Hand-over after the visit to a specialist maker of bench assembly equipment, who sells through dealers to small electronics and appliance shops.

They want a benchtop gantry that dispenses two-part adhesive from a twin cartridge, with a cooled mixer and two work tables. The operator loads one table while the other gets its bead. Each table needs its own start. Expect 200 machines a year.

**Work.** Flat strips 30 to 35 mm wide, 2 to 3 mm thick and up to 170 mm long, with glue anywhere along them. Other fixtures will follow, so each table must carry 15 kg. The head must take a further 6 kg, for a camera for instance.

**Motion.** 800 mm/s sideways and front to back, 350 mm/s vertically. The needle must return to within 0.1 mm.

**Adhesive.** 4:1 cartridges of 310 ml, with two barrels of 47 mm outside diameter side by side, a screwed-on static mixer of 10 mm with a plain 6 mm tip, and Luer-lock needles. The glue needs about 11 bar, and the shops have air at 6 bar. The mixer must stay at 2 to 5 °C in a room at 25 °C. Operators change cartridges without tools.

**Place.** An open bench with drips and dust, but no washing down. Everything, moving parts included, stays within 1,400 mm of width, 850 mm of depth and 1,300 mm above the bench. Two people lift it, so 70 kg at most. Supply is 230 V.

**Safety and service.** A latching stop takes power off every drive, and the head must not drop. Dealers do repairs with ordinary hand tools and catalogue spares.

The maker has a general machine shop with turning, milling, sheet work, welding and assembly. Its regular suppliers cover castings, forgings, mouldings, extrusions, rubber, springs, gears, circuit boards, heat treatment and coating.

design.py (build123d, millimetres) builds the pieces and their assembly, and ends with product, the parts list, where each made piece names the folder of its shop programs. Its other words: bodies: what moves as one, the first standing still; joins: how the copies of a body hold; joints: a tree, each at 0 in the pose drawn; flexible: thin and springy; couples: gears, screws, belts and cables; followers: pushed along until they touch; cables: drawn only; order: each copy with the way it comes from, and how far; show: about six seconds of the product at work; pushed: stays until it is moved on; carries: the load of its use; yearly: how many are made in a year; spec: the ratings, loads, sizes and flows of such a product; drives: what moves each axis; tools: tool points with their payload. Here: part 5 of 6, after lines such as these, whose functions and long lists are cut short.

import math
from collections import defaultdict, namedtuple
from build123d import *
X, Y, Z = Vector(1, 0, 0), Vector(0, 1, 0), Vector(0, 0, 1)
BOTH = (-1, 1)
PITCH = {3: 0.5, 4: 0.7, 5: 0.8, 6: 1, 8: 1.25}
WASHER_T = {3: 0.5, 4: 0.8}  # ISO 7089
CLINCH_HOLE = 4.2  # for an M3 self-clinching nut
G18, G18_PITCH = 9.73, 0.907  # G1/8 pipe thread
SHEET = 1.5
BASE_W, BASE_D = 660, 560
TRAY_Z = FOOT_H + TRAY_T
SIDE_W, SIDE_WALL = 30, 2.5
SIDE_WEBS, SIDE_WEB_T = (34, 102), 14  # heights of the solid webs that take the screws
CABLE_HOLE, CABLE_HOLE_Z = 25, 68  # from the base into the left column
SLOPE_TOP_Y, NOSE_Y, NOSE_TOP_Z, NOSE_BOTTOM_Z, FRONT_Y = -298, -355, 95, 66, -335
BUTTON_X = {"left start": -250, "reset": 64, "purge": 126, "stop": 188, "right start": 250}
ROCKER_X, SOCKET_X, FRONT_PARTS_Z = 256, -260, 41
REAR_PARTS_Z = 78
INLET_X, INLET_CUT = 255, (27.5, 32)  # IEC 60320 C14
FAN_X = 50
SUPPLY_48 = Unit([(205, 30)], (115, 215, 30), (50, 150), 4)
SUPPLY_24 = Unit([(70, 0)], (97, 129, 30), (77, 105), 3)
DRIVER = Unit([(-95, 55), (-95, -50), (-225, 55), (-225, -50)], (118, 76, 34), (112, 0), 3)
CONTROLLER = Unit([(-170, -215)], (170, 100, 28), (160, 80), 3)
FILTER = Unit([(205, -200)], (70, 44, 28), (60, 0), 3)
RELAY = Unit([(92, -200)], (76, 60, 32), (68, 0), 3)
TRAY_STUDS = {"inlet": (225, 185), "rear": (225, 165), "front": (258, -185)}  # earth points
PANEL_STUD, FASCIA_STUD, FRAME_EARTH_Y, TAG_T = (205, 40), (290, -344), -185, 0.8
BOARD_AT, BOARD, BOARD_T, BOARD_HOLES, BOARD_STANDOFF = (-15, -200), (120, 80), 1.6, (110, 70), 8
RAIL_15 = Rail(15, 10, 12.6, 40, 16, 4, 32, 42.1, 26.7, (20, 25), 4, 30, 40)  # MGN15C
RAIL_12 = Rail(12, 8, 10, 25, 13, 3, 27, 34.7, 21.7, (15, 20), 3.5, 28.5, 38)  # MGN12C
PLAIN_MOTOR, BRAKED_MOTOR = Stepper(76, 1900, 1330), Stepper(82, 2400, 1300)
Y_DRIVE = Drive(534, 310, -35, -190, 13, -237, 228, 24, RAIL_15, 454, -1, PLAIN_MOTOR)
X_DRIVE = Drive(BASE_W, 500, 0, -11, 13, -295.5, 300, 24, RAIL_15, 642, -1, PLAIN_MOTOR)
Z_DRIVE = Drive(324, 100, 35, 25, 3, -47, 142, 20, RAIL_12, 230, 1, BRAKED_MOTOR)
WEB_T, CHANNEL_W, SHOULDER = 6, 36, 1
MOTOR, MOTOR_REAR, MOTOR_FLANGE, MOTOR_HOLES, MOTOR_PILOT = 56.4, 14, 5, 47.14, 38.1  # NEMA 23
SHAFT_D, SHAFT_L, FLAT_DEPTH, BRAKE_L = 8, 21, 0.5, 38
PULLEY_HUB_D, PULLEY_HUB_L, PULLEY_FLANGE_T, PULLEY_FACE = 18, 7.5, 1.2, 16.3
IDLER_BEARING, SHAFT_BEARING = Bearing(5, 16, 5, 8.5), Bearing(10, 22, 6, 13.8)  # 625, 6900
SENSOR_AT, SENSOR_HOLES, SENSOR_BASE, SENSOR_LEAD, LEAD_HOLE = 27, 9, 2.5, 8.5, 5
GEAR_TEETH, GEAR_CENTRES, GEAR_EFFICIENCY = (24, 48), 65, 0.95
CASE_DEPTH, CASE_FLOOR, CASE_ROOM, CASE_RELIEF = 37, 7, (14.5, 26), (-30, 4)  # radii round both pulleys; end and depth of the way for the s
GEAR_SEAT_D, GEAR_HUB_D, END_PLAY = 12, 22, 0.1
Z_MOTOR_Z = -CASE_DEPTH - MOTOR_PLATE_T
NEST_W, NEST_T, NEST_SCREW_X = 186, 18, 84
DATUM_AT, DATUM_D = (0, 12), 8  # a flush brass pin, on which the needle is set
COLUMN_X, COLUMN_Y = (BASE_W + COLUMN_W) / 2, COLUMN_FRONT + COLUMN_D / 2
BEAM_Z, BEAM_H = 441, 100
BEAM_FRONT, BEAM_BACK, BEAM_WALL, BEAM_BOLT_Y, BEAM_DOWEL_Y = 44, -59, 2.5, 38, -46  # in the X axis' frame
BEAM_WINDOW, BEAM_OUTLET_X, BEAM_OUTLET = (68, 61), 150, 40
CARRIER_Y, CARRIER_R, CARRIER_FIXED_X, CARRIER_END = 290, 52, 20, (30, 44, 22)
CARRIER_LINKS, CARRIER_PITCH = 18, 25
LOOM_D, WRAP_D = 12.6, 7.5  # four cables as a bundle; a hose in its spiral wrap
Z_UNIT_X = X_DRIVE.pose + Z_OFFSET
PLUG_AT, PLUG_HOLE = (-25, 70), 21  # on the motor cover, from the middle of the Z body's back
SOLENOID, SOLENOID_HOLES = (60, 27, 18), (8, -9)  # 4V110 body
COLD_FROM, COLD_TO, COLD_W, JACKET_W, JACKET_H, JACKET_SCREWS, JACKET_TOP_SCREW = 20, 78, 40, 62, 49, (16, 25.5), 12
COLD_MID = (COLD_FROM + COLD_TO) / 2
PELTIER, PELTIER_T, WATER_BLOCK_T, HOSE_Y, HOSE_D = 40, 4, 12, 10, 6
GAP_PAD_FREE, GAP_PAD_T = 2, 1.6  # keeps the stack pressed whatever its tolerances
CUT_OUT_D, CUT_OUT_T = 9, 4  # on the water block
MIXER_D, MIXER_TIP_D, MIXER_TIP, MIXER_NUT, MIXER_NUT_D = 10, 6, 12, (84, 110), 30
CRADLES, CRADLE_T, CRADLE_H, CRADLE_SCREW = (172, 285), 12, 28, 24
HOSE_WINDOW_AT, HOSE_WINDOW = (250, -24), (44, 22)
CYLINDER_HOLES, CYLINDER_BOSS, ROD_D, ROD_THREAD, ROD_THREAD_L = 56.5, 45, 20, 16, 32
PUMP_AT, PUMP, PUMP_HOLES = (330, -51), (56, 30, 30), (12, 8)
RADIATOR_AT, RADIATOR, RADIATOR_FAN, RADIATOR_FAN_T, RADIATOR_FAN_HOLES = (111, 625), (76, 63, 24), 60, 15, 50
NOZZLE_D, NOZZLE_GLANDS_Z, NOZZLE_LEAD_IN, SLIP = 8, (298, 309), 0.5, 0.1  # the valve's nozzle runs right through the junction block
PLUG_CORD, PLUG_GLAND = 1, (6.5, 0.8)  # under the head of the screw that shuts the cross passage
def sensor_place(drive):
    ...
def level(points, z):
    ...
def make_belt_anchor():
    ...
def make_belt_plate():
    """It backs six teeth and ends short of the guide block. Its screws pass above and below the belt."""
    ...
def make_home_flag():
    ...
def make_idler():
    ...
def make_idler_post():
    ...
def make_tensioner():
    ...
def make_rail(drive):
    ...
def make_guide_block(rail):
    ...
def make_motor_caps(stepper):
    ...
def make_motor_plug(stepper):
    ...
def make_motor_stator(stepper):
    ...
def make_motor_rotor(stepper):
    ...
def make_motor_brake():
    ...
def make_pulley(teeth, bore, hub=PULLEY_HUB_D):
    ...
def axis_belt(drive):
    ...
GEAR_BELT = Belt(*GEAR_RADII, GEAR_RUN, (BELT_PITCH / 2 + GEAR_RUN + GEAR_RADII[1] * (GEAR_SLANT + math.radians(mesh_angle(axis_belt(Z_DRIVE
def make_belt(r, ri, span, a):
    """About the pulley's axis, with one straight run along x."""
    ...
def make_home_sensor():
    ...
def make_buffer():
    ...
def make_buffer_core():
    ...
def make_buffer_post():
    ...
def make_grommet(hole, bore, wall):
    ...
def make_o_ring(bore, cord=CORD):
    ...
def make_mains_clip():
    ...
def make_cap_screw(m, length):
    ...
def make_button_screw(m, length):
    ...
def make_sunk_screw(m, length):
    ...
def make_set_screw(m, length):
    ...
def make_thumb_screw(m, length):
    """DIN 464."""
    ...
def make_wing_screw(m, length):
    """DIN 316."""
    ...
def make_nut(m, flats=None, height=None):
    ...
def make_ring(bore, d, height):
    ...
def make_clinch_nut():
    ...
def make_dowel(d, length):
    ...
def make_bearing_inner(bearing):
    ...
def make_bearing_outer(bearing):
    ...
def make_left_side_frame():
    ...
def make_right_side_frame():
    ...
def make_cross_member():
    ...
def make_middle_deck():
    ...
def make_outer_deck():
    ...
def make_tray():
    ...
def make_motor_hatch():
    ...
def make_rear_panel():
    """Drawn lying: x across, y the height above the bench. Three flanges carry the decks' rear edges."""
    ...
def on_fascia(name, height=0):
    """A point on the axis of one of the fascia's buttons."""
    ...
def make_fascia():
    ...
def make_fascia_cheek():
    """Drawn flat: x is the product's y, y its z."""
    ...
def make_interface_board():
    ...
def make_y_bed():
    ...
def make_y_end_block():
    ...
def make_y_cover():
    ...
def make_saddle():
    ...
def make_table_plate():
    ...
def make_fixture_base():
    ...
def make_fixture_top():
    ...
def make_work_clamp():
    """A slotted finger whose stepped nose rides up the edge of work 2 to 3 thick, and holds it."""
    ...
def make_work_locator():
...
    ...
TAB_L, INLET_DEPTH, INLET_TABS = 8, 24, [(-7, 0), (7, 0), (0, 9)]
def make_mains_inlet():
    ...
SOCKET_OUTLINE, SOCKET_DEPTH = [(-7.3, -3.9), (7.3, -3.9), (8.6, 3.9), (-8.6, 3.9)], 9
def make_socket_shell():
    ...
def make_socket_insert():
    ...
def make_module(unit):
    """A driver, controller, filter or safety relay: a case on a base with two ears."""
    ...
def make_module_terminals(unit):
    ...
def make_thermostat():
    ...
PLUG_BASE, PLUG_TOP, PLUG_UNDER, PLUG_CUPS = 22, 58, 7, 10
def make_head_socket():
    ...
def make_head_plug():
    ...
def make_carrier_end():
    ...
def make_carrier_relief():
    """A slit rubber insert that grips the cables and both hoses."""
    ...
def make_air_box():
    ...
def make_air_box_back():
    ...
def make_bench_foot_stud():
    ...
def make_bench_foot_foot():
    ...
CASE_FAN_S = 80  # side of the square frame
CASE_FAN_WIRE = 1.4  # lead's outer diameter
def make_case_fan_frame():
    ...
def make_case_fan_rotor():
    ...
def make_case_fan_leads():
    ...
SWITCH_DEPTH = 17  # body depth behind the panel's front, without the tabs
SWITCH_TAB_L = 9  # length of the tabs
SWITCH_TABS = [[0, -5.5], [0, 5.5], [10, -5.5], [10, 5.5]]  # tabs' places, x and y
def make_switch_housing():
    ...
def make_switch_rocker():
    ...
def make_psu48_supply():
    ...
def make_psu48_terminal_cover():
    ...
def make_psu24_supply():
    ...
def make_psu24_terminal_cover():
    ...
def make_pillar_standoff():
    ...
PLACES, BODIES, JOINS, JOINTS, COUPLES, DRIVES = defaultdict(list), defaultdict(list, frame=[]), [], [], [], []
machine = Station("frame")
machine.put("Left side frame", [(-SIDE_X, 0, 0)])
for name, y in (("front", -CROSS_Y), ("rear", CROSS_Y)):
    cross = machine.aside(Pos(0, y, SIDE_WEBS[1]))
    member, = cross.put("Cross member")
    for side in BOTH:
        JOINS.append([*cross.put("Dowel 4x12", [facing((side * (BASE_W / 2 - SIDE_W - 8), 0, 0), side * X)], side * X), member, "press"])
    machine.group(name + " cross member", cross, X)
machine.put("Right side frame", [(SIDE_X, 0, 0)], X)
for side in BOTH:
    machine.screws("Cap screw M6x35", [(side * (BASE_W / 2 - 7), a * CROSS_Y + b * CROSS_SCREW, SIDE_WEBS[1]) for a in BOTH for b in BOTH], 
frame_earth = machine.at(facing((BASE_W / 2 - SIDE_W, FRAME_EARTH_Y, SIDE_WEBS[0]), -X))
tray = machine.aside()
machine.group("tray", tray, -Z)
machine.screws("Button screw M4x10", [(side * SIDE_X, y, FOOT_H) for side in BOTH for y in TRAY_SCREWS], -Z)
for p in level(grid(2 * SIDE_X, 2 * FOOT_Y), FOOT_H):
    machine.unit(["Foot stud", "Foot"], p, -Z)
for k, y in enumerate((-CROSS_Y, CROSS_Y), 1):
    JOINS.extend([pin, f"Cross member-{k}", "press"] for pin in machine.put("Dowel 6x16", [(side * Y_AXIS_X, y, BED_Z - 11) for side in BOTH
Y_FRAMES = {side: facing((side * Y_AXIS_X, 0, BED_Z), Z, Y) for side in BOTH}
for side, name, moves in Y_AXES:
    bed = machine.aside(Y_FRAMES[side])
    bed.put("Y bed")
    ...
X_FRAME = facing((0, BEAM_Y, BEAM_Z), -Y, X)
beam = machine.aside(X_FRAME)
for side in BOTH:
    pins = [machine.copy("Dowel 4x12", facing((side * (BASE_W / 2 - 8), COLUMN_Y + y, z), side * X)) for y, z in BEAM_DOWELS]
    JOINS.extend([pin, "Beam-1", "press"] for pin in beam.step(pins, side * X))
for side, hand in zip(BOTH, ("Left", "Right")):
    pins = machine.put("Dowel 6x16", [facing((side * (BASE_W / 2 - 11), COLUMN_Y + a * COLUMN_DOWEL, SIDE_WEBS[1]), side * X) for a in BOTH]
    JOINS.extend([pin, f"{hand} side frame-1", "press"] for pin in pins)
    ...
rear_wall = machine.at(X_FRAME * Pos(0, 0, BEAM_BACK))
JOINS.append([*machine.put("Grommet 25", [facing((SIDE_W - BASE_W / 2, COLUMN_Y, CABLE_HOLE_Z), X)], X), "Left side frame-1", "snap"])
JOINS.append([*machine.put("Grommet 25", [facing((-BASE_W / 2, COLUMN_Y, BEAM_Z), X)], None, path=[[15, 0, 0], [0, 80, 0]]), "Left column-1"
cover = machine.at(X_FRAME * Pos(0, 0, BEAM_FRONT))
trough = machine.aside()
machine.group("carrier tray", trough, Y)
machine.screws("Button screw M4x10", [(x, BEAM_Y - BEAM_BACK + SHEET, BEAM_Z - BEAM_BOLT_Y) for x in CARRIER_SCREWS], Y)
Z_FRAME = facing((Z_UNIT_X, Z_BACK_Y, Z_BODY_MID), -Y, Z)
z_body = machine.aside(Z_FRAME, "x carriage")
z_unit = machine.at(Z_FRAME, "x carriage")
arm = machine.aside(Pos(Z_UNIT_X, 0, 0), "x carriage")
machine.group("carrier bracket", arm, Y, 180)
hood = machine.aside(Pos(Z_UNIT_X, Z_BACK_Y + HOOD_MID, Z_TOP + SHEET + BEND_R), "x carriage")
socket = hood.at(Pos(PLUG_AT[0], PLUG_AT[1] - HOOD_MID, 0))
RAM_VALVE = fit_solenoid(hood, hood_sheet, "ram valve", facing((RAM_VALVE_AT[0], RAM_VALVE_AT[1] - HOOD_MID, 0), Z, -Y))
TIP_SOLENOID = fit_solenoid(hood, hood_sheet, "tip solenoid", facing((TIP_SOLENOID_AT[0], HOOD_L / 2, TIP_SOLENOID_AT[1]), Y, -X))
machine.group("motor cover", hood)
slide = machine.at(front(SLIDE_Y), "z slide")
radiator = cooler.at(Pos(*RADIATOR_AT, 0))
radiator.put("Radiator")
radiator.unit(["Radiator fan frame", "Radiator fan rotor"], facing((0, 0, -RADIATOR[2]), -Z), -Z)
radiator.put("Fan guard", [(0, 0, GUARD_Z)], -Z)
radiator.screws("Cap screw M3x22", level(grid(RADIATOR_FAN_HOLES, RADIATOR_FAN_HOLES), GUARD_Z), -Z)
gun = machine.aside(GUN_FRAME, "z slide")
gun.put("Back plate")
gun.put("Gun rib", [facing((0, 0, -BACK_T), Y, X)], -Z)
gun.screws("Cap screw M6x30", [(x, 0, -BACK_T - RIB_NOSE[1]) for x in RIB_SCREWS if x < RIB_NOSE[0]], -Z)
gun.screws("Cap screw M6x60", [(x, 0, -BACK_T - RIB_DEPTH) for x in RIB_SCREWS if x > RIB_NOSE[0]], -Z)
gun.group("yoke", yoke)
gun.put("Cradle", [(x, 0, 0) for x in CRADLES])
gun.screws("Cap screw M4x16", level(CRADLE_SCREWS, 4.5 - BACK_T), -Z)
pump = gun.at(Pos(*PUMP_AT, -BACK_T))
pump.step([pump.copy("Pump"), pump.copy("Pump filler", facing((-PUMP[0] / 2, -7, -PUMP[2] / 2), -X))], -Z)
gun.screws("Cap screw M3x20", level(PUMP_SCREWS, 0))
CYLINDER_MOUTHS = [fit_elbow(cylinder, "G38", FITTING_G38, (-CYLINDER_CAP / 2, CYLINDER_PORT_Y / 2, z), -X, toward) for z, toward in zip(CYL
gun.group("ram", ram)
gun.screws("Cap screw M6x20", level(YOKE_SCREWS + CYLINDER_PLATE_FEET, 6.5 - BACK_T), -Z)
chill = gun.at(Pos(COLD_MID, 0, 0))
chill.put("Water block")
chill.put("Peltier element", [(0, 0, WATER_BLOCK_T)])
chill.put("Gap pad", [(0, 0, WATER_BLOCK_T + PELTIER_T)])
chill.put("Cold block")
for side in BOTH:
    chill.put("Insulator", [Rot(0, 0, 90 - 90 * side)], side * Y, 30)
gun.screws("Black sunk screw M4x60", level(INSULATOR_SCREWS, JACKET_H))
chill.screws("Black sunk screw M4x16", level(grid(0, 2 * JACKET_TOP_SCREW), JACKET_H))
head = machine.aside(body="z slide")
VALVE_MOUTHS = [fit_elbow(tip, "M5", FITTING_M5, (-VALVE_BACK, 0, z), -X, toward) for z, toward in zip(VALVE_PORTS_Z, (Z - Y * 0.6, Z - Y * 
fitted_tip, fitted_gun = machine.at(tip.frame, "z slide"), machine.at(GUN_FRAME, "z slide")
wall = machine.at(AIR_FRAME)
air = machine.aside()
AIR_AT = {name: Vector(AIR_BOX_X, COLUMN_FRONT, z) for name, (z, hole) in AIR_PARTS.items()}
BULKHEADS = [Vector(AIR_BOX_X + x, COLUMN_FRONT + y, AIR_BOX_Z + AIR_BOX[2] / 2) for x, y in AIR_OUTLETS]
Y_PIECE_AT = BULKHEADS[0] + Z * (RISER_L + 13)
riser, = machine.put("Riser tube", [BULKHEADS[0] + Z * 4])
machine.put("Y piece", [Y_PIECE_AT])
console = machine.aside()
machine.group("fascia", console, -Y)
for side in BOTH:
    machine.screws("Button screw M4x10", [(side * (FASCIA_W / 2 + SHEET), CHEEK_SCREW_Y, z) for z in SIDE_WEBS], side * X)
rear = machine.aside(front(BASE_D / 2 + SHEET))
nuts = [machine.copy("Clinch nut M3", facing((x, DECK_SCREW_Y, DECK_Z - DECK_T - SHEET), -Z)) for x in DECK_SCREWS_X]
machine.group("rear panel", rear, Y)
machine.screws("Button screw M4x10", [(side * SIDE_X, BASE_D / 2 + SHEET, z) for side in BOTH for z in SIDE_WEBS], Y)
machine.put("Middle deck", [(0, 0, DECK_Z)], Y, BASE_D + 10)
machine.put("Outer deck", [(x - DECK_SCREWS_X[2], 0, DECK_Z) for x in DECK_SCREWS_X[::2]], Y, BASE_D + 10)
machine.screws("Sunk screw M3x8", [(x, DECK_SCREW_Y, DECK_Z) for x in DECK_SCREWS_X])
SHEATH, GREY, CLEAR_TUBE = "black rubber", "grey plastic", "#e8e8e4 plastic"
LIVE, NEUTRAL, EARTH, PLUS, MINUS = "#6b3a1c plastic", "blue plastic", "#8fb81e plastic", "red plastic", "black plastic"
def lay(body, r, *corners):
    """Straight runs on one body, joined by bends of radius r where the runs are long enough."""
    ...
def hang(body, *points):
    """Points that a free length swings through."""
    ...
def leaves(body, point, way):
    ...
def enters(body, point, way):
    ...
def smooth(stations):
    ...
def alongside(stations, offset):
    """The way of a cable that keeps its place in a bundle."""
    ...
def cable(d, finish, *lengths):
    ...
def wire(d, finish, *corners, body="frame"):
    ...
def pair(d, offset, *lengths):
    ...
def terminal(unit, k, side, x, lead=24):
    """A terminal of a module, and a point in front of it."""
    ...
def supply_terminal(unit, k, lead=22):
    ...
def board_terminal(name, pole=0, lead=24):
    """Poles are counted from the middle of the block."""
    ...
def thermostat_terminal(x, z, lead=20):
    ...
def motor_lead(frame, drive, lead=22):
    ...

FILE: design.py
def sensor_lead(frame, drive, lead):
    """From the sensor's tail through the grommet in the bed."""
    x, y = sensor_place(drive)
    return [(frame * Pos(x - drive.home * u, y, z)).position for u, z in ((3.5, WEB_T + SENSOR_BASE), (SENSOR_LEAD + 0.5, WEB_T + 4), (SENSOR_LEAD + 0.5, -lead))]


# Mains: inlet with fuse, two-pole rocker and filter; from there to the 24 V supply, and through the safety relay to the 48 V supply
INLET_Y, ROCKER_Y = BASE_D / 2 + SHEET - INLET_DEPTH - TAB_L, FRONT_Y + SWITCH_DEPTH + SWITCH_TAB_L

for k, colour in enumerate((NEUTRAL, LIVE)):
    x, z, lane = INLET_X + INLET_TABS[k][0], FRONT_PARTS_Z + SWITCH_TABS[k][1], 280 + 5 * k
    tab = ROCKER_X + SWITCH_TABS[2][0]
    wire(2.5, colour, (x, INLET_Y, REAR_PARTS_Z), (x, 225, REAR_PARTS_Z), (lane, 160, 26), (lane, -240, 26), (tab, -285, z), (tab, ROCKER_Y, z))
    wire(2.5, colour, (ROCKER_X, ROCKER_Y, z), (ROCKER_X, -290, z), *terminal(FILTER, 0, -1, 5 + 10 * k)[::-1])
    wire(2.5, colour, *terminal(FILTER, 0, 1, 10 * k - 15, 16 + 5 * k), *terminal(RELAY, 0, 1, 15 - 10 * k, 12 + 5 * k)[::-1])
    wire(2.5, colour, *terminal(RELAY, 0, 1, 10 * k - 15, 29 - 5 * k), *supply_terminal(SUPPLY_48, 7 + k, 50 + 5 * k)[::-1])
    wire(2.5, colour, *terminal(FILTER, 0, 1, 5 + 10 * k, 28 + 5 * k), (150, 6 * k - 135, 56), *supply_terminal(SUPPLY_24, 5 + k)[::-1])

# Earth: the inlet's wire has a stud of its own; two more studs on the tray feed both supplies, rear panel, filter, frame and fascia.
LYING = 1.4  # the middle of a wire that lies on a sheet
INLET_TAG, REAR_TAG, FRONT_TAG = map(Vector, level(TRAY_STUDS.values(), TRAY_Z + LYING))
PANEL_TAG = Vector(PANEL_STUD[0], BASE_D / 2 - LYING, PANEL_STUD[1])
FRAME_TAG = Vector(BASE_W / 2 - SIDE_W - LYING, FRAME_EARTH_Y, SIDE_WEBS[0])
FASCIA_TAG = Vector(*FASCIA_STUD, NOSE_BOTTOM_Z + SHEET + LYING)
EARTH_PIN = Vector(INLET_X, INLET_Y, REAR_PARTS_Z + INLET_TABS[2][1])
wire(2.5, EARTH, EARTH_PIN, EARTH_PIN - Y * 13, INLET_TAG + Vector(0, 40, 64), INLET_TAG + Y * 30, INLET_TAG + Y * 5)
wire(2.5, EARTH, REAR_TAG + X * 5, REAR_TAG + X * 47, (272, -120, 26), (240, -135, 54), *supply_terminal(SUPPLY_48, 6, 34)[::-1])
wire(2.5, EARTH, REAR_TAG - X * 5, REAR_TAG - X * 92, (133, -80, 26), (95, -112, 26), *supply_terminal(SUPPLY_24, 4, 36)[::-1])
wire(2.5, EARTH, REAR_TAG + Vector(-3.5, 3.5, 0), REAR_TAG + Vector(-20, 20, 0), REAR_TAG + Vector(-20, 55, 0), PANEL_TAG + Vector(0, -28, 24), PANEL_TAG + Z * 24, PANEL_TAG + Z * 5)
wire(2.5, EARTH, FRONT_TAG - Y * 5, FRONT_TAG - Y * 47, FRONT_TAG + Vector(-48, -82, 0), *terminal(FILTER, 0, -1, -15, 34)[::-1])
wire(2.5, EARTH, FRONT_TAG + Y * 5, FRONT_TAG + Y * 27, FRAME_TAG + Vector(-24, 27, 28), FRAME_TAG + Z * 28, FRAME_TAG + Z * 5)
wire(2.5, EARTH, FRONT_TAG + Vector(3.5, -3.5, 0), FRONT_TAG + Vector(12, -12, 0), FASCIA_TAG + Vector(0, 60, 0), FASCIA_TAG + Y * 5)

# 48 V, 24 V, signals and the Y axes
for k, colour in enumerate((PLUS, MINUS)):
    wire(3, colour, *supply_terminal(SUPPLY_48, 3 * k, 22 + 6 * k), (120, -108 - 6 * k, 64), (20, -108 - 6 * k, 64), *board_terminal("48 V", k - 0.5, 30 - 6 * k)[::-1])
    wire(2.5, colour, *supply_terminal(SUPPLY_24, 2 * k), *board_terminal("24 V", k - 0.5)[::-1])
wire(4, GREY, *board_terminal("cooler"), (4, 140, 33), *thermostat_terminal(15, 0)[::-1])
Y2_DRIVER, Y1_DRIVER, X_DRIVER, Z_DRIVER = range(4)
for k, (x, y) in enumerate(DRIVER.at):
    rear_row, z = y > 0, 62 + 5 * k
    power, signal, lane = terminal(DRIVER, k, 1, 40, 16), terminal(DRIVER, k, -1, -40, 16), x + 66 + 5 * rear_row
    feed, step = board_terminal("drives", 3 - 2 * k, 26 - 4 * k), terminal(CONTROLLER, 0, 1, (45, 55, -65, -55)[k])
    wire(4, GREY, *feed, (lane, -104 - 6 * k, z), (lane, power[1].Y, z), *power[::-1])
    wire(3.5, GREY, *step, *([(x - 64, -115, 42), (x - 64, signal[1].Y, 48)] if rear_row else []), *signal[::-1])
wire(2, GREY, *terminal(DRIVER, Z_DRIVER, -1, 40, 14), (-79, -122, 25), (-79, -250, 25), *board_terminal("inputs", 2, 12)[::-1])  # brake output
wire(4, GREY, *board_terminal("logic", 0, 34), *terminal(CONTROLLER, 0, -1, 55, 27)[::-1])
wire(4, GREY, *board_terminal("inputs", -0.5, 36), *terminal(CONTROLLER, 0, -1, 65, 17)[::-1])
wire(4, GREY, *board_terminal("relay", 0, 17), (46, -258, 46), *terminal(RELAY, 0, -1, -15, 26)[::-1])
FAN_LEAD = Vector(FAN_X + CASE_FAN_S / 2 + 12, BASE_D / 2 - CASE_FAN_WIRE / 2, REAR_PARTS_Z)
for k, colour in enumerate((MINUS, PLUS)):
    end = FAN_LEAD + Z * (k - 0.5) * CASE_FAN_WIRE
    wire(CASE_FAN_WIRE, colour, *board_terminal("fan", k - 0.5, 14), (60 + 2 * k, -135, 74), (114 + 2 * k, -40, 74), (114 + 2 * k, end.Y, end.Z), end)
for name, x, y, z in (("left start", -45, -288, 50), ("purge", 15, -284, 58), ("right start", 5, -272, 64)):
    end = terminal(CONTROLLER, 0, -1, x, 16)
    wire(3, GREY, on_fascia(name, -BUTTON_DEPTH), on_fascia(name, -BUTTON_DEPTH - 18), *([(BUTTON_X[name] - 35, y, z), (end[1].X, y, z)] if x > 0 else []), *end[::-1])
for name, d, x in (("reset", 3, -5), ("stop", 4, 10)):
    wire(d, GREY, on_fascia(name, -BUTTON_DEPTH), on_fascia(name, -BUTTON_DEPTH - 44), *terminal(RELAY, 0, -1, x, 26)[::-1])
wire(4, GREY, (SOCKET_X, FRONT_Y + SOCKET_DEPTH, FRONT_PARTS_Z), (SOCKET_X, -308, FRONT_PARTS_Z), *terminal(CONTROLLER, 0, -1, -65, 18)[::-1])
wire(5, SHEATH, *terminal(DRIVER, Y2_DRIVER, 1, 0, 30), (0, 155, 28), (135, 160, 36), *motor_lead(Y_FRAMES[1], Y_DRIVE)[::-1])
wire(5, SHEATH, *terminal(DRIVER, Y1_DRIVER, 1, 0, 19), (-95, 5, 70), (-120, 120, 70), *motor_lead(Y_FRAMES[-1], Y_DRIVE)[::-1])
wire(1.6, GREY, *sensor_lead(Y_FRAMES[-1], Y_DRIVE, 30), *terminal(CONTROLLER, 0, 1, 15, 14)[::-1])
wire(1.6, GREY, *sensor_lead(Y_FRAMES[1], Y_DRIVE, 14), (-130, -185, 98), *terminal(CONTROLLER, 0, 1, 25, 14)[::-1])

# Up the left column and along the beam
RISER_X, LOOM_X = -COLUMN_X - 3, -268
COLUMN_WAY = [(LOOM_X, COLUMN_Y, CABLE_HOLE_Z), (RISER_X, COLUMN_Y, CABLE_HOLE_Z), (RISER_X, COLUMN_Y, BEAM_Z)]
cable(5, SHEATH, lay("frame", 18, *terminal(DRIVER, X_DRIVER, 1, -10), (-235, COLUMN_Y - 8, CABLE_HOLE_Z), (LOOM_X + 8, COLUMN_Y - 8, CABLE_HOLE_Z)),
      alongside(lay("frame", 20, *COLUMN_WAY, (-326, COLUMN_Y, BEAM_Z)), -8 * Y),
      lay("frame", 18, (-250, COLUMN_Y - 8, BEAM_Z), (BEAM_OUTLET_X + 10, COLUMN_Y - 8, BEAM_Z), (BEAM_OUTLET_X + 10, 278, BEAM_Z), *motor_lead(X_FRAME, X_DRIVE)[::-1]))
wire(1.6, GREY, *sensor_lead(X_FRAME, X_DRIVE, 5), (-262, 204, BEAM_Z + 10), (-285, COLUMN_Y + 8, BEAM_Z + 9), (-315, COLUMN_Y + 8, BEAM_Z), *[Vector(p) + 8 * Y for p in COLUMN_WAY[:0:-1]],
     (-292, COLUMN_Y + 8, CABLE_HOLE_Z), (-292, COLUMN_Y + 8, 26), (-294, -130, 26), (-215, -135, 26), *terminal(CONTROLLER, 0, 1, -35, 16)[::-1])

# Through the carrier to the plug on the motor cover
CARRIER_MOVING_X = Z_UNIT_X
CARRIER_STRAIGHT = CARRIER_LINKS * CARRIER_PITCH - math.pi * CARRIER_R  # both runs together; the bend stays on the tray over the whole X travel
CARRIER_BEND_X = (CARRIER_FIXED_X + CARRIER_MOVING_X - CARRIER_STRAIGHT) / 2
CARRIER_WAY = (leaves("frame", (CARRIER_FIXED_X, CARRIER_Y, CARRIER_LOW_Z), -X) + leaves("frame", (CARRIER_BEND_X, CARRIER_Y, CARRIER_LOW_Z), -X)
               + leaves("frame", (CARRIER_BEND_X - CARRIER_R, CARRIER_Y, CARRIER_LOW_Z + CARRIER_R), Z)
               + leaves("x carriage", (CARRIER_MOVING_X, CARRIER_Y, CARRIER_HIGH_Z), X))
for side in BOTH:
    cable(CARRIER_END[2] - 0.5, "#14181f plastic", alongside(CARRIER_WAY, Y * side * CARRIER_END[1] / 4))
PLUG = socket.point(0, 0, PLUG_TOP - 6)
LOOM = (lay("frame", 20, *COLUMN_WAY, (BEAM_OUTLET_X, COLUMN_Y, BEAM_Z), (BEAM_OUTLET_X, CARRIER_Y, BEAM_Z), (105, CARRIER_Y, CARRIER_LOW_Z), (55, CARRIER_Y, CARRIER_LOW_Z)) + CARRIER_WAY
        + lay("x carriage", 26, (44, CARRIER_Y, CARRIER_HIGH_Z), (76, CARRIER_Y, CARRIER_HIGH_Z), (76, CARRIER_Y, 560), (60, 372, 600), (0, 372, 650), (0, 372, 700))
        + hang("x carriage", (-14, 361, 764), (-22, 322, 816), (-19, 260, 829), (-13, 222, 807)) + leaves("x carriage", PLUG + Z * 12, -Z) + leaves("x carriage", PLUG, -Z))
for (a, b), corners in {(-1, -1): [*terminal(DRIVER, Z_DRIVER, 1, 0, 19), (-225, 5, 70), (-225, 150, 65)],  # Z motor
                        (-1, 1): [*terminal(CONTROLLER, 0, 1, -25, 20), (-205, -135, 84), (-215, 130, 84)],  # Z home sensor
                        (1, 1): [*board_terminal("coils", 0, 20), (-30, -258, 70), (-180, -160, 85), (-195, 130, 85)],  # brake and solenoids
                        (1, -1): [*thermostat_terminal(-15, 0, 40), (-200, 160, 80)]}.items():  # Peltier element, pump, fan and thermistor
    start = Vector(COLUMN_WAY[0]) + Vector(0, a, b) * 2.7
    cable(5, SHEATH, lay("frame", 18, *corners, (corners[-1][0], start.Y, start.Z), start + X * 8), alongside(LOOM, Vector(0, a, b) * 2.7))

# From the socket under the motor cover
PINS = [socket.point(*(X.rotate(Axis.Z, 60 * k) * 5 - Z * (PLUG_UNDER + PLUG_CUPS))) for k in range(6)]


def from_pin(k, z):
    return [PINS[k], (PINS[k].X, PINS[k].Y, z)]


Z_MOTOR_FRAME = Z_FRAME * Pos(-GEAR_CENTRES, 0, Z_MOTOR_Z)
BRAKE_LEAD = [(Z_MOTOR_FRAME * Pos(Z_DRIVE.pulley + 12, MOTOR / 2 + k, -BRAKED_MOTOR.length - BRAKE_L / 2)).position for k in (10, 0)]
Z_SENSOR_LEAD = sensor_lead(Z_FRAME, Z_DRIVE, CASE_RELIEF[1] - 1)
wire(4, SHEATH, *from_pin(3, 686), (-28, 226, 660), (-28, 262, 572), *motor_lead(Z_MOTOR_FRAME, Z_DRIVE, 16)[::-1], body="x carriage")
pair(1.4, X, lay("x carriage", 8, *from_pin(2, 694), (-24, 288, 680), *BRAKE_LEAD))
wire(1.6, GREY, *from_pin(4, 696), (-32, 200, 684), Z_SENSOR_LEAD[-1] - X * 48, *Z_SENSOR_LEAD[::-1], body="x carriage")
for k, (end, way) in enumerate([(RAM_VALVE[4][0] + side * 6 * X, RAM_VALVE[4][1]) for side in BOTH] + [TIP_SOLENOID[4]]):
    y, near = 262 - 5 * k + 20 * (k == 2), end + way * (22 - 5 * k)
    pair(1.4, Y, lay("x carriage", 8, *from_pin(1, 672 + 5 * k), (58, y, 668), (58, y, 638), (80, y, 638), (80, near.Y, near.Z), *[near][k == 2:], end))
COOLER_LOOP = (lay("x carriage", 10, *from_pin(5, 672), (56, 202, 672), (56, 200, 632), (78, 190, 632), (77, 162, 672))
               + hang("z slide", (88, 135, 718), (112, 112, 728), (123, 90, 700)))
COOLER_DROP = hang("z slide", (100, 72, 676), (59, 65, 656), (-5, 62, 596), (-11, 55, 511)) + leaves("z slide", (-0.3, 45.5, 432), -Z)
CUT_OUT = [chill.point(PELTIER / 2 + CUT_OUT_T, side * 2, WATER_BLOCK_T / 2) for side in BOTH]
ELEMENT = [chill.point(PELTIER / 2, side * 4, WATER_BLOCK_T + PELTIER_T / 2) for side in BOTH]
for side, end in zip(BOTH, (ELEMENT[1], CUT_OUT[1])):
    y = 45.5 + 1.1 * side
    cable(2.2, SHEATH, alongside(COOLER_LOOP + COOLER_DROP, 1.1 * side * Y)[:-1], lay("z slide", 9, (-0.3, y, 432), (-0.3, y, 404), end + GUN_WAY * (21 - 2 * side), end))
wire(1.4, SHEATH, CUT_OUT[0], CUT_OUT[0] + GUN_WAY * 6, ELEMENT[0] + GUN_WAY * (6 + CUT_OUT_T), ELEMENT[0], body="z slide")
cable(1.5, SHEATH, alongside(COOLER_LOOP + COOLER_DROP, Vector(1.4, 0, -0.9))[:-1],
      lay("z slide", 5, (-0.3, 42, 432), (-0.3, 42, 402), gun.point(87, *THERMISTOR_AT), gun.point(COLD_TO, *THERMISTOR_AT)))
for k, corners in enumerate(([radiator.point(RADIATOR_FAN / 2 + k, -10, -32) for k in (18, 0)], [pump.point(12, 0, -PUMP[2] - k) for k in (18, 0)])):
    y = 216 + 5 * k
    pair(1.4, Y, lay("x carriage", 8, *from_pin(0, 678 + 5 * k), (54, y, 676), (54, y, 626), (72, y, 626)), hang("z slide", (135, y - 20, 648)), lay("z slide", 8, (165, y - 76, 622), *corners))

# Cooling water: block, pump, radiator, block; through the back plate's window, and two of the rib's
UNIONS = [(COLD_MID + PELTIER / 2 + UNION_L, side * HOSE_Y, WATER_BLOCK_T / 2) for side in BOTH]
for (x, y, z), corners in zip(UNIONS, ([gun.point(262, -30, -40), gun.point(285, -42, -78), pump.point(-15, 0, -64), pump.point(-15, 0, -PUMP[2] - UNION_L)],
                                     [radiator.point(RADIATOR[0] / 2 - 5, -RADIATOR[1] / 2 - UNION_L - k, -RADIATOR[2] / 2) for k in (70, 0)])):
    wire(HOSE_D, SHEATH, gun.point(x, y, z), gun.point(CRADLES[0] + 16, y, z), gun.point(HOSE_WINDOW_AT[0] - 14, HOSE_WINDOW_AT[1] + y / 2, z), *corners, body="z slide")
wire(HOSE_D, SHEATH, *[pump.point(PUMP[0] / 2 + UNION_L + k, 0, -PUMP[2] / 2) for k in (0, 22)],
     *[radiator.point(RADIATOR[0] / 2 + UNION_L + k, 20, -RADIATOR[2] / 2) for k in (46, 0)], body="z slide")

# Air: inlet, Y piece, regulator, gauge and throttle; line pressure goes to the tip's solenoid and the ram valve's pilot, set pressure to the ram valve
UNDER, OVER = [p - Z * BULKHEAD_DOWN for p in BULKHEADS], [p + Z * BULKHEAD_UP for p in BULKHEADS]
REGULATOR_BACK, THROTTLE_SIDE = AIR_AT["regulator"] + Y * REGULATOR_DEPTH, AIR_AT["throttle"] + Vector(6, 22, 0)
wire(6, CLEAR_TUBE, AIR_AT["inlet"] + Y * COUPLING_DEPTH, AIR_AT["inlet"] + Y * 82, UNDER[0] + Vector(0, 38, -70), UNDER[0] - Z * 20, UNDER[0])
wire(6, CLEAR_TUBE, UNDER[2], REGULATOR_BACK + Vector(-12, 26, -10), REGULATOR_BACK + Vector(-12, 0, -10))
wire(6, CLEAR_TUBE, REGULATOR_BACK + X * 11, REGULATOR_BACK + Vector(11, 24, 0), AIR_AT["throttle"] + Y * 64, AIR_AT["throttle"] + Y * THROTTLE_DEPTH)
wire(6, CLEAR_TUBE, THROTTLE_SIDE, THROTTLE_SIDE + X * 20, UNDER[1] - Z * 44, UNDER[1])
wire(4, CLEAR_TUBE, REGULATOR_BACK + Vector(-12, 0, 12), REGULATOR_BACK + Vector(-12, 15, 12), AIR_AT["gauge"] + Vector(-10, 42, 0), AIR_AT["gauge"] + Vector(-10, GAUGE_DEPTH, 0))
Y_MOUTHS = [(Y_PIECE_AT + way * Y_PIECE_REACH, way) for way in Y_PIECE_WAYS]
cable(6, CLEAR_TUBE, leaves("frame", *Y_MOUTHS[1]), hang("frame", (-416, 204, 606), (-398, 236, 612), (-404, 244, 572)), enters("frame", OVER[2], Z))


def wrapped_hose(bare_start, bare_end, *lengths):
    """A clear tube in black spiral wrap, bare over its first and last few stations."""
    stations = smooth(sum(lengths, []))
    cable(6, CLEAR_TUBE, stations)
    cable(WRAP_D, SHEATH, stations[bare_start:len(stations) - bare_end])


RAM_FEED, TIP_FEED = RAM_VALVE[2][0], TIP_SOLENOID[2][0]
for side, bare, start, corners in ((1, (1, 0), leaves("frame", *Y_MOUTHS[2]) + hang("frame", (-360, 215, 599)), [(72, 302, 552), (TIP_FEED.X, TIP_FEED.Y, 590), TIP_FEED]),
                                   (-1, (2, 9), leaves("frame", OVER[1], Z) + hang("frame", (-368, 226, 578)),
                                    [(72, 270, 560), (96, 262, 650), (104, 258, 772), (44, 240, 778), (RAM_FEED.X, 212, RAM_FEED.Z), RAM_FEED])):
    y, lift = CARRIER_Y + 11 * side, 3.8 * side
    wrapped_hose(*bare, start, hang("frame", (-332, 290, 596 + lift), (-287, 333, 578 + lift), (-210, 338, 539 + lift), (-133, 338, 498 + lift)),
                 lay("frame", 21, (20, 342, 432 + lift), (100 - 11 * side, 350, 420 + lift), (100 - 11 * side, y, 418 - 12 * side), (58, y, CARRIER_LOW_Z), (40, y, CARRIER_LOW_Z)),
                 alongside(CARRIER_WAY, Y * 11 * side), lay("x carriage", 21, (44, y, CARRIER_HIGH_Z), (72, y, CARRIER_HIGH_Z), *corners))

(BRANCH, BRANCH_WAY), (PILOT, PILOT_WAY) = TIP_SOLENOID[3], RAM_VALVE[3]
wire(4, CLEAR_TUBE, BRANCH, BRANCH + BRANCH_WAY * 20, (PILOT.X, BRANCH.Y + 12, PILOT.Z), PILOT, body="x carriage")

# To the ram and the tip valve; they bow forward, which gives the slack for the whole Z travel.
wrapped_hose(0, 1, leaves("x carriage", *RAM_VALVE[0]), hang("x carriage", (104, 168, 750)),
             hang("z slide", (208, -15, 812), (259, -72, 843), (303, -88, 887), (337, -86, 952), (382, -65, 1011)), enters("z slide", *CYLINDER_MOUTHS[1]))
wrapped_hose(0, 1, leaves("x carriage", *RAM_VALVE[1]), hang("x carriage", (104, 152, 746)),
             hang("z slide", (200, -38, 799), (230, -70, 820), (256, -52, 835)), enters("z slide", *CYLINDER_MOUTHS[0]))
for k, (start, end) in enumerate(zip(TIP_SOLENOID, VALVE_MOUTHS)):
    cable(4, SHEATH, leaves("x carriage", *start), hang("x carriage", (-48 + 2 * k, 353 - 10 * k, 712), (-68 + 5 * k, 315, 712), (-66 + 4.2 * k, 200, 704)),
          hang("z slide", (-62 + 4.2 * k, 52 + 8 * k, 668), (-60 + 4.2 * k, -23 + 8 * k, 560), (-45 + 4.2 * k, -26 + 13 * k, 477 + 14 * k)), enters("z slide", *end))

# ---------------------------------------------------------------- assembly

def copies(name, piece):
    return [place * piece for place in PLACES[name]]


if __name__ == "__main__":
    assembly = Compound(children=[
        *copies("Left side frame", make_left_side_frame()),  # Left side frame
        *copies("Right side frame", make_right_side_frame()),  # Right side frame
        *copies("Cross member", make_cross_member()),  # Cross member
        *copies("Middle deck", make_middle_deck()),  # Middle deck
        *copies("Outer deck", make_outer_deck()),  # Outer deck
        *copies("Tray", make_tray()),  # Tray
        *copies("Rear panel", make_rear_panel()),  # Rear panel
        *copies("Fascia", make_fascia()),  # Fascia
        *copies("Fascia cheek", make_fascia_cheek()),  # Fascia cheek
        *copies("Interface board", make_interface_board()),  # Interface board
        *copies("Belt anchor", make_belt_anchor()),  # Belt anchor
        *copies("Belt plate", make_belt_plate()),  # Belt plate
        *copies("Home flag", make_home_flag()),  # Home flag
        *copies("Idler", make_idler()),  # Idler
        *copies("Idler post", make_idler_post()),  # Idler post
        *copies("Tensioner", make_tensioner()),  # Tensioner
        *copies("Y bed", make_y_bed()),  # Y bed
        *copies("Y end block", make_y_end_block()),  # Y end block
        *copies("Y cover", make_y_cover()),  # Y cover
        *copies("Saddle", make_saddle()),  # Saddle
        *copies("Table plate", make_table_plate()),  # Table plate
        *copies("Fixture base", make_fixture_base()),  # Fixture base
        *copies("Fixture top", make_fixture_top()),  # Fixture top
        *copies("Work clamp", make_work_clamp()),  # Work clamp
        *copies("Work locator", make_work_locator()),  # Work locator
        *copies("Left column", make_left_column()),  # Left column
        *copies("Right column", make_right_column()),  # Right column
        *copies("Column cap", make_column_cap()),  # Column cap
        *copies("Beam", make_beam()),  # Beam
        *copies("Beam hatch", make_beam_hatch()),  # Beam hatch
        *copies("Beam cover", make_beam_cover()),  # Beam cover
        *copies("X carriage", make_x_carriage()),  # X carriage
        *copies("Carrier tray", make_carrier_tray()),  # Carrier tray
        *copies("Z body", make_z_body()),  # Z body
        *copies("Z cap", make_z_cap()),  # Z cap
        *copies("Z cover", make_z_cover()),  # Z cover
        *copies("Z carriage", make_z_carriage()),  # Z carriage
        *copies("Motor cover", make_motor_cover()),  # Motor cover
        *copies("Carrier bracket", make_carrier_bracket()),  # Carrier bracket
        *copies("Slide plate", make_slide_plate()),  # Slide plate
        *copies("Tilt plate", make_tilt_plate()),  # Tilt plate
        *copies("Back plate", make_back_plate()),  # Back plate
        *copies("Cylinder plate", make_cylinder_plate()),  # Cylinder plate
        *copies("Yoke", make_yoke()),  # Yoke
        *copies("Cradle", make_cradle()),  # Cradle
        *copies("Crosshead", make_crosshead()),  # Crosshead
        *copies("Plunger", make_plunger()),  # Plunger
        *copies("Resin disc", make_resin_disc()),  # Resin disc
        *copies("Hardener disc", make_hardener_disc()),  # Hardener disc
        *copies("Cold block", make_cold_block()),  # Cold block
        *copies("Insulator", make_insulator()),  # Insulator
        *copies("Radiator mount", make_radiator_mount()),  # Radiator mount
        *copies("Valve spacer", make_valve_spacer()),  # Valve spacer
        *copies("Valve bracket", make_valve_bracket()),  # Valve bracket
        *copies("Valve shelf", make_valve_shelf()),  # Valve shelf
        *copies("Junction block", make_junction_block()),  # Junction block
        *copies("Air box", make_air_box()),  # Air box
        *copies("Air box back", make_air_box_back()),  # Air box back
        *copies("Motor hatch", make_motor_hatch()),  # Motor hatch
        *copies("Gun rib", make_gun_rib()),  # Gun rib
        *copies("Cartridge jaw", make_cartridge_jaw()),  # Cartridge jaw
        *copies("Gear case", make_gear_case()),  # Gear case
        *copies("Motor plate", make_motor_plate()),  # Motor plate
        *copies("Pulley shaft", make_pulley_shaft()),  # Pulley shaft
        *copies("Y rail", make_rail(Y_DRIVE)),  # Y rail
        *copies("Y guide block", make_guide_block(RAIL_15)),  # Y guide block
        *copies("X rail", make_rail(X_DRIVE)),  # X rail
        *copies("X guide block", make_guide_block(RAIL_15)),  # X guide block
        *copies("Z rail", make_rail(Z_DRIVE)),  # Z rail
        *copies("Z guide block", make_guide_block(RAIL_12)),  # Z guide block
        *copies("Motor caps", make_motor_caps(PLAIN_MOTOR)),  # Motor caps
        *copies("Motor stator", make_motor_stator(PLAIN_MOTOR)),  # Motor stator
        *copies("Motor plug", make_motor_plug(PLAIN_MOTOR)),  # Motor plug
        *copies("Motor rotor", make_motor_rotor(PLAIN_MOTOR)),  # Motor rotor
        *copies("Z motor caps", make_motor_caps(BRAKED_MOTOR)),  # Z motor caps
        *copies("Z motor stator", make_motor_stator(BRAKED_MOTOR)),  # Z motor stator
        *copies("Z motor plug", make_motor_plug(BRAKED_MOTOR)),  # Z motor plug
        *copies("Z motor rotor", make_motor_rotor(BRAKED_MOTOR)),  # Z motor rotor
        *copies("Z motor brake", make_motor_brake()),  # Z motor brake
        *copies("Pulley 24T", make_pulley(X_DRIVE.teeth, SHAFT_D)),  # Pulley 24T
        *copies("Pulley 20T", make_pulley(Z_DRIVE.teeth, SHAFT_BEARING.bore)),  # Pulley 20T
        *copies("Pulley 48T", make_pulley(GEAR_TEETH[1], GEAR_SEAT_D, GEAR_HUB_D)),  # Pulley 48T
        *copies("Y belt", make_belt(*axis_belt(Y_DRIVE))),  # Y belt
        *copies("X belt", make_belt(*axis_belt(X_DRIVE))),  # X belt
        *copies("Z belt", make_belt(*axis_belt(Z_DRIVE))),  # Z belt
        *copies("Z gear belt", make_belt(*GEAR_BELT)),  # Z gear belt
        *copies("Bearing inner ring", make_bearing_inner(IDLER_BEARING)),  # Bearing inner ring
        *copies("Bearing outer ring", make_bearing_outer(IDLER_BEARING)),  # Bearing outer ring
        *copies("Shaft bearing inner ring", make_bearing_inner(SHAFT_BEARING)),  # Shaft bearing inner ring
        *copies("Shaft bearing outer ring", make_bearing_outer(SHAFT_BEARING)),  # Shaft bearing outer ring
        *copies("Home sensor", make_home_sensor()),  # Home sensor
        *copies("Buffer", make_buffer()),  # Buffer
        *copies("Buffer core", make_buffer_core()),  # Buffer core
        *copies("Buffer post", make_buffer_post()),  # Buffer post
        *copies("Foot", make_bench_foot_foot()),  # Foot
        *copies("Foot stud", make_bench_foot_stud()),  # Foot stud
        *copies("Carrier end", make_carrier_end()),  # Carrier end
        *copies("Carrier relief", make_carrier_relief()),  # Carrier relief
        *copies("Cylinder caps", make_cylinder_caps()),  # Cylinder caps
        *copies("Cylinder barrel", make_cylinder_barrel()),  # Cylinder barrel
        *copies("Cylinder rod", make_cylinder_rod()),  # Cylinder rod
        *copies("Rod nut", make_nut(ROD_THREAD)),  # Rod nut

        *copies("Cartridge", make_cartridge()),  # Cartridge
        *copies("Cartridge pistons", make_cartridge_pistons()),  # Cartridge pistons
        *copies("Mixer", make_mixer()),  # Mixer
        *copies("Mixer nut", make_mixer_nut()),  # Mixer nut
        *copies("Tape", make_tape()),  # Tape
        *copies("Gap pad", make_tile(GAP_PAD_FREE)),  # Gap pad
        *copies("Peltier element", make_tile(PELTIER_T)),  # Peltier element
        *copies("Water block", make_water_block()),  # Water block
        *copies("Thermistor", make_dowel(4, 15)),  # Thermistor
        *copies("Thermal cut-out", make_dowel(CUT_OUT_D, CUT_OUT_T)),  # Thermal cut-out
        *copies("Pump", make_pump()),  # Pump
        *copies("Pump filler", make_pump_filler()),  # Pump filler
        *copies("Radiator", make_radiator()),  # Radiator
        *copies("Radiator fan frame", make_fan_frame(RADIATOR_FAN, RADIATOR_FAN_T, RADIATOR_FAN_HOLES, 3.6)),  # Radiator fan frame
        *copies("Radiator fan rotor", make_fan_rotor(RADIATOR_FAN, RADIATOR_FAN_T)),  # Radiator fan rotor
        *copies("Case fan frame", make_case_fan_frame()),  # Case fan frame
        *copies("Case fan rotor", make_case_fan_rotor()),  # Case fan rotor
        *copies("Case fan leads", make_case_fan_leads()),  # Case fan leads
        *copies("Tip valve", make_valve_body()),  # Tip valve
        *copies("Valve stem", make_valve_stem()),  # Valve stem
        *copies("Valve seat", make_valve_seat()),  # Valve seat
        *copies("Luer adapter", make_luer_adapter()),  # Luer adapter
        *copies("Needle", make_needle()),  # Needle
        *copies("Elbow stud 6", make_elbow_stud(FITTING_G18)),  # Elbow stud 6
        *copies("Elbow body 6", make_elbow_body(FITTING_G18)),  # Elbow body 6
        *copies("Elbow stud 4", make_elbow_stud(FITTING_G18_4)),  # Elbow stud 4
        *copies("Elbow body 4", make_elbow_body(FITTING_G18_4)),  # Elbow body 4
        *copies("Speed needle", make_speed_needle()),  # Speed needle
        *copies("Elbow stud G38", make_elbow_stud(FITTING_G38)),  # Elbow stud G38
        *copies("Elbow body G38", make_elbow_body(FITTING_G38)),  # Elbow body G38
        *copies("Elbow stud M5", make_elbow_stud(FITTING_M5)),  # Elbow stud M5
        *copies("Elbow body M5", make_elbow_body(FITTING_M5)),  # Elbow body M5
        *copies("Straight fitting", make_straight_fitting(FITTING_G18)),  # Straight fitting
        *copies("Branch fitting", make_branch_fitting()),  # Branch fitting
        *copies("Silencer", make_silencer()),  # Silencer
        *copies("Solenoid valve", make_solenoid_body()),  # Solenoid valve
        *copies("Solenoid coil", make_solenoid_coil()),  # Solenoid coil
        *copies("Ram valve", make_solenoid_body(pilot=True)),  # Ram valve
        *copies("Ram valve coils", make_solenoid_coil(twin=True)),  # Ram valve coils
        *copies("Gauge case", make_gauge_case()),  # Gauge case
        *copies("Gauge dial", make_gauge_dial()),  # Gauge dial
        *copies("Gauge pointer", make_gauge_pointer()),  # Gauge pointer
        *copies("Gauge ring", make_ring(40, 47, 6)),  # Gauge ring
        *copies("Throttle", make_throttle()),  # Throttle
        *copies("Throttle knob", make_knob(17, 3, 14)),  # Throttle knob
        *copies("Throttle nut", make_nut(12, 15, 3)),  # Throttle nut
        *copies("Regulator", make_regulator()),  # Regulator
        *copies("Regulator knob", make_knob(27, 12, 28)),  # Regulator knob
        *copies("Regulator ring", make_regulator_ring()),  # Regulator ring
        *copies("Air inlet", make_air_inlet()),  # Air inlet
        *copies("Air inlet nut", make_nut(13, 16, 3)),  # Air inlet nut
        *copies("Bulkhead union", make_bulkhead()),  # Bulkhead union
        *copies("Bulkhead release ring", make_release_ring()),  # Bulkhead release ring
        *copies("Bulkhead nut", make_nut(14, 17, 4)),  # Bulkhead nut
        *copies("Y piece", make_y_piece()),  # Y piece
        *copies("Button body", make_button_body()),  # Button body
        *copies("Green button", make_button_cap()),  # Green button
        *copies("Yellow button", make_button_cap()),  # Yellow button
        *copies("Red button", make_button_cap()),  # Red button
        *copies("Button ring", make_ring(22, 29, 6)),  # Button ring
        *copies("Stop body", make_button_body()),  # Stop body
        *copies("Stop head", make_stop_head()),  # Stop head
        *copies("Rocker housing", make_switch_housing()),  # Rocker housing
        *copies("Rocker", make_switch_rocker()),  # Rocker
        *copies("Mains inlet", make_mains_inlet()),  # Mains inlet
        *copies("Pendant socket", make_socket_shell()),  # Pendant socket
        *copies("Pendant socket insert", make_socket_insert()),  # Pendant socket insert
        *copies("Supply 48 V", make_psu48_supply()),  # Supply 48 V
        *copies("Supply 48 V terminal cover", make_psu48_terminal_cover()),  # Supply 48 V terminal cover
        *copies("Supply 24 V", make_psu24_supply()),  # Supply 24 V
        *copies("Supply 24 V terminal cover", make_psu24_terminal_cover()),  # Supply 24 V terminal cover
        *copies("Driver", make_module(DRIVER)),  # Driver
        *copies("Driver terminals", make_module_terminals(DRIVER)),  # Driver terminals
        *copies("Controller", make_module(CONTROLLER)),  # Controller
        *copies("Controller terminals", make_module_terminals(CONTROLLER)),  # Controller terminals
        *copies("Mains filter", make_module(FILTER)),  # Mains filter
        *copies("Mains filter terminals", make_module_terminals(FILTER)),  # Mains filter terminals
        *copies("Safety relay", make_module(RELAY)),  # Safety relay
        *copies("Safety relay terminals", make_module_terminals(RELAY)),  # Safety relay terminals
        *copies("Thermostat", make_thermostat()),  # Thermostat
        *copies("Head socket", make_head_socket()),  # Head socket
        *copies("Head plug", make_head_plug()),  # Head plug
        *copies("Head socket nut", make_nut(PLUG_HOLE, 24, 4)),  # Head socket nut
        *copies("Earth tag", make_ring(4.3, 10, TAG_T)),  # Earth tag
        *copies("Board standoff", make_ring(3, CLINCH_HOLE, BOARD_STANDOFF)),  # Board standoff
        *copies("Clinch nut M3", make_clinch_nut()),  # Clinch nut M3
        *copies("O-ring 4x1", make_o_ring(4, PLUG_CORD)),  # O-ring 4x1
        *copies("O-ring 8x1.5", make_o_ring(NOZZLE_D)),  # O-ring 8x1.5
        *copies("Mixer O-ring", make_o_ring(MIXER_TIP_D)),  # Mixer O-ring
        *copies("Passage plug M4x10", make_button_screw(4, 10)),  # Passage plug M4x10
        *copies("Mains clip", make_mains_clip()),  # Mains clip
        *copies("Datum pin", make_dowel(DATUM_D, NEST_T)),  # Datum pin
        *copies("Air box standoff", make_pillar_standoff()),  # Air box standoff
        *copies("Riser tube", make_ring(4, 6, RISER_L)),  # Riser tube
        *copies("Washer M3", make_ring(3.2, 7, WASHER_T[3])),  # Washer M3
        *copies("Washer M4", make_ring(4.3, 9, WASHER_T[4])),  # Washer M4
        *copies("Fan guard", make_fan_guard()),  # Fan guard
        *copies("Grommet 5", make_grommet(LEAD_HOLE, 3, WEB_T)),  # Grommet 5
        *copies("Grommet 25", make_grommet(CABLE_HOLE, 21.5, SIDE_WALL)),  # Grommet 25
        *copies("Grommet 40", make_grommet(BEAM_OUTLET, 32, BEAM_WALL)),  # Grommet 40
        *copies("Black screw M4x12", make_cap_screw(4, 12)),  # Black screw M4x12
        *copies("Black screw M4x20", make_cap_screw(4, 20)),  # Black screw M4x20
        *copies("Black sunk screw M4x16", make_sunk_screw(4, 16)),  # Black sunk screw M4x16
        *copies("Black sunk screw M4x60", make_sunk_screw(4, 60)),  # Black sunk screw M4x60
        *copies("Button screw M3x4", make_button_screw(3, 4)),  # Button screw M3x4
        *copies("Button screw M3x6", make_button_screw(3, 6)),  # Button screw M3x6
        *copies("Button screw M3x8", make_button_screw(3, 8)),  # Button screw M3x8
        *copies("Button screw M3x14", make_button_screw(3, 14)),  # Button screw M3x14
        *copies("Button screw M4x6", make_button_screw(4, 6)),  # Button screw M4x6
        *copies("Button screw M4x8", make_button_screw(4, 8)),  # Button screw M4x8
        *copies("Button screw M4x10", make_button_screw(4, 10)),  # Button screw M4x10
        *copies("Button screw M4x16", make_button_screw(4, 16)),  # Button screw M4x16
        *copies("Button screw M5x16", make_button_screw(5, 16)),  # Button screw M5x16
        *copies("Button screw M5x20", make_button_screw(5, 20)),  # Button screw M5x20
        *copies("Button screw M6x12", make_button_screw(6, 12)),  # Button screw M6x12
        *copies("Cap screw M3x10", make_cap_screw(3, 10)),  # Cap screw M3x10
        *copies("Cap screw M3x12", make_cap_screw(3, 12)),  # Cap screw M3x12
        *copies("Cap screw M3x16", make_cap_screw(3, 16)),  # Cap screw M3x16
        *copies("Cap screw M3x20", make_cap_screw(3, 20)),  # Cap screw M3x20
        *copies("Cap screw M3x22", make_cap_screw(3, 22)),  # Cap screw M3x22
        *copies("Cap screw M4x12", make_cap_screw(4, 12)),  # Cap screw M4x12
        *copies("Cap screw M4x14", make_cap_screw(4, 14)),  # Cap screw M4x14
        *copies("Cap screw M4x16", make_cap_screw(4, 16)),  # Cap screw M4x16
        *copies("Cap screw M4x55", make_cap_screw(4, 55)),  # Cap screw M4x55
        *copies("Cap screw M4x70", make_cap_screw(4, 70)),  # Cap screw M4x70
        *copies("Cap screw M5x12", make_cap_screw(5, 12)),  # Cap screw M5x12
        *copies("Cap screw M5x16", make_cap_screw(5, 16)),  # Cap screw M5x16
        *copies("Cap screw M5x30", make_cap_screw(5, 30)),  # Cap screw M5x30
        *copies("Cap screw M6x14", make_cap_screw(6, 14)),  # Cap screw M6x14
        *copies("Cap screw M6x20", make_cap_screw(6, 20)),  # Cap screw M6x20
        *copies("Cap screw M6x30", make_cap_screw(6, 30)),  # Cap screw M6x30
        *copies("Cap screw M6x35", make_cap_screw(6, 35)),  # Cap screw M6x35
        *copies("Cap screw M6x60", make_cap_screw(6, 60)),  # Cap screw M6x60
        *copies("Cap screw M8x20", make_cap_screw(8, 20)),  # Cap screw M8x20
        *copies("Cap screw M8x40", make_cap_screw(8, 40)),  # Cap screw M8x40
        *copies("Dowel 4x12", make_dowel(4, 12)),  # Dowel 4x12
        *copies("Dowel 6x16", make_dowel(6, 16)),  # Dowel 6x16
        *copies("Dowel 6x20", make_dowel(6, 20)),  # Dowel 6x20
        *copies("Dowel 8x20", make_dowel(8, 20)),  # Dowel 8x20
        *copies("Dowel 8x32", make_dowel(8, 32)),  # Dowel 8x32
        *copies("Nut M3", make_nut(3)),  # Nut M3
        *copies("Nut M4", make_nut(4)),  # Nut M4
        *copies("Set screw M4x5", make_set_screw(4, 5)),  # Set screw M4x5
        *copies("Set screw M8x30", make_set_screw(8, 30)),  # Set screw M8x30
        *copies("Sunk screw M3x8", make_sunk_screw(3, 8)),  # Sunk screw M3x8
        *copies("Sunk screw M5x16", make_sunk_screw(5, 16)),  # Sunk screw M5x16
        *copies("Thumb screw M3x16", make_thumb_screw(3, 16)),  # Thumb screw M3x16
        *copies("Thumb screw M5x20", make_thumb_screw(5, 20)),  # Thumb screw M5x20
        *copies("Wing screw M6x16", make_wing_screw(6, 16)),  # Wing screw M6x16
    ])


def made(folder, material, finish):
    return {"folder": folder, "material": material, "finish": finish}


def bought(name, material, finish, grams, threads=None):
    return {"bought": name, "material": material, "finish": finish, "grams": grams, **({"threads": threads} if threads else {})}


def female(points, way, d, depth, pitch=None):
    return [{"male": False, "d": d, "pitch": pitch or PITCH[d], "from": list(p), "to": list(Vector(p) + way * depth)} for p in points]


def male(z, d, length, pitch=None):
    return [{"male": True, "d": d, "pitch": pitch or PITCH[d], "from": [0, 0, z], "to": [0, 0, z - length]}]


def pulley(teeth, bore, grams, hub=PULLEY_HUB_D):
    threads = [female([way * bore / 2 + Z * PULLEY_HUB_L / 2], way, 4, (hub - bore) / 2)[0] for way in (X, Y)]
    return bought(f"timing pulley 3GT, {teeth} teeth, 15 mm belt, bore {bore}", "aluminium 6061", "aluminium", grams, threads)


def stud(fitting):
    return male(0, fitting.thread, fitting.length, fitting.pitch)


ALLOY, EXTRUSION, ALLOY_SHEET, STEEL_SHEET = "aluminium 6061-T6", "aluminium 6063-T6", "aluminium 5052-H32", "steel DC01"
ANODISED, BRUSHED = "anodised aluminium", "brushed aluminium"
PAINT, COVER_PAINT, BEAM_PAINT = "#dde2e0 paint", "#cfd0c8 paint", "#a9aaa0 paint"
BLACK, WHITE, CREAM = "black plastic", "white plastic", "#d2c896 plastic"
STEPPER = "NEMA stepper motor 23, 56 x 76, D shaft 8, 1.9 N m, 2.8 A, 3.6 mH"
BRAKE_STEPPER = "NEMA stepper motor 23, 56 x 82, D shaft 8, 2.4 N m, 4 A, 2.8 mH, with spring-applied brake 24 V 2 N m"
CARRIER = f"cable carrier 18 x 40, R{CARRIER_R}, {CARRIER_LINKS} links of {CARRIER_PITCH}, with both end brackets and their strain reliefs"
CYLINDER = "tie-rod air cylinder 63 x 200, ISO 15552, 1870 N at 6 bar"
TWIN_CARTRIDGE = "twin adhesive cartridge 4:1, 310 ml, keyed, filled and banded"
TIP_VALVE = "needle dispensing valve with banjo nozzle 8, double-acting air cylinder 16 x 3.5, PTFE stem packing, 20 bar"
RAM_SOLENOID = "pneumatic solenoid valve 5/3, exhaust centre, external pilot, G1/8, two coils 24 V DC 2.5 W, flying leads"
SOLENOID_THREADS = [female([(x, side * SOLENOID[1] / 2, SOLENOID[2] / 2)], -side * Y, G18, 8, G18_PITCH)[0] for x, side in SOLENOID_PORTS]

product = {
    "name": "Two-table benchtop glue dispensing gantry",
    "yearly": 200,
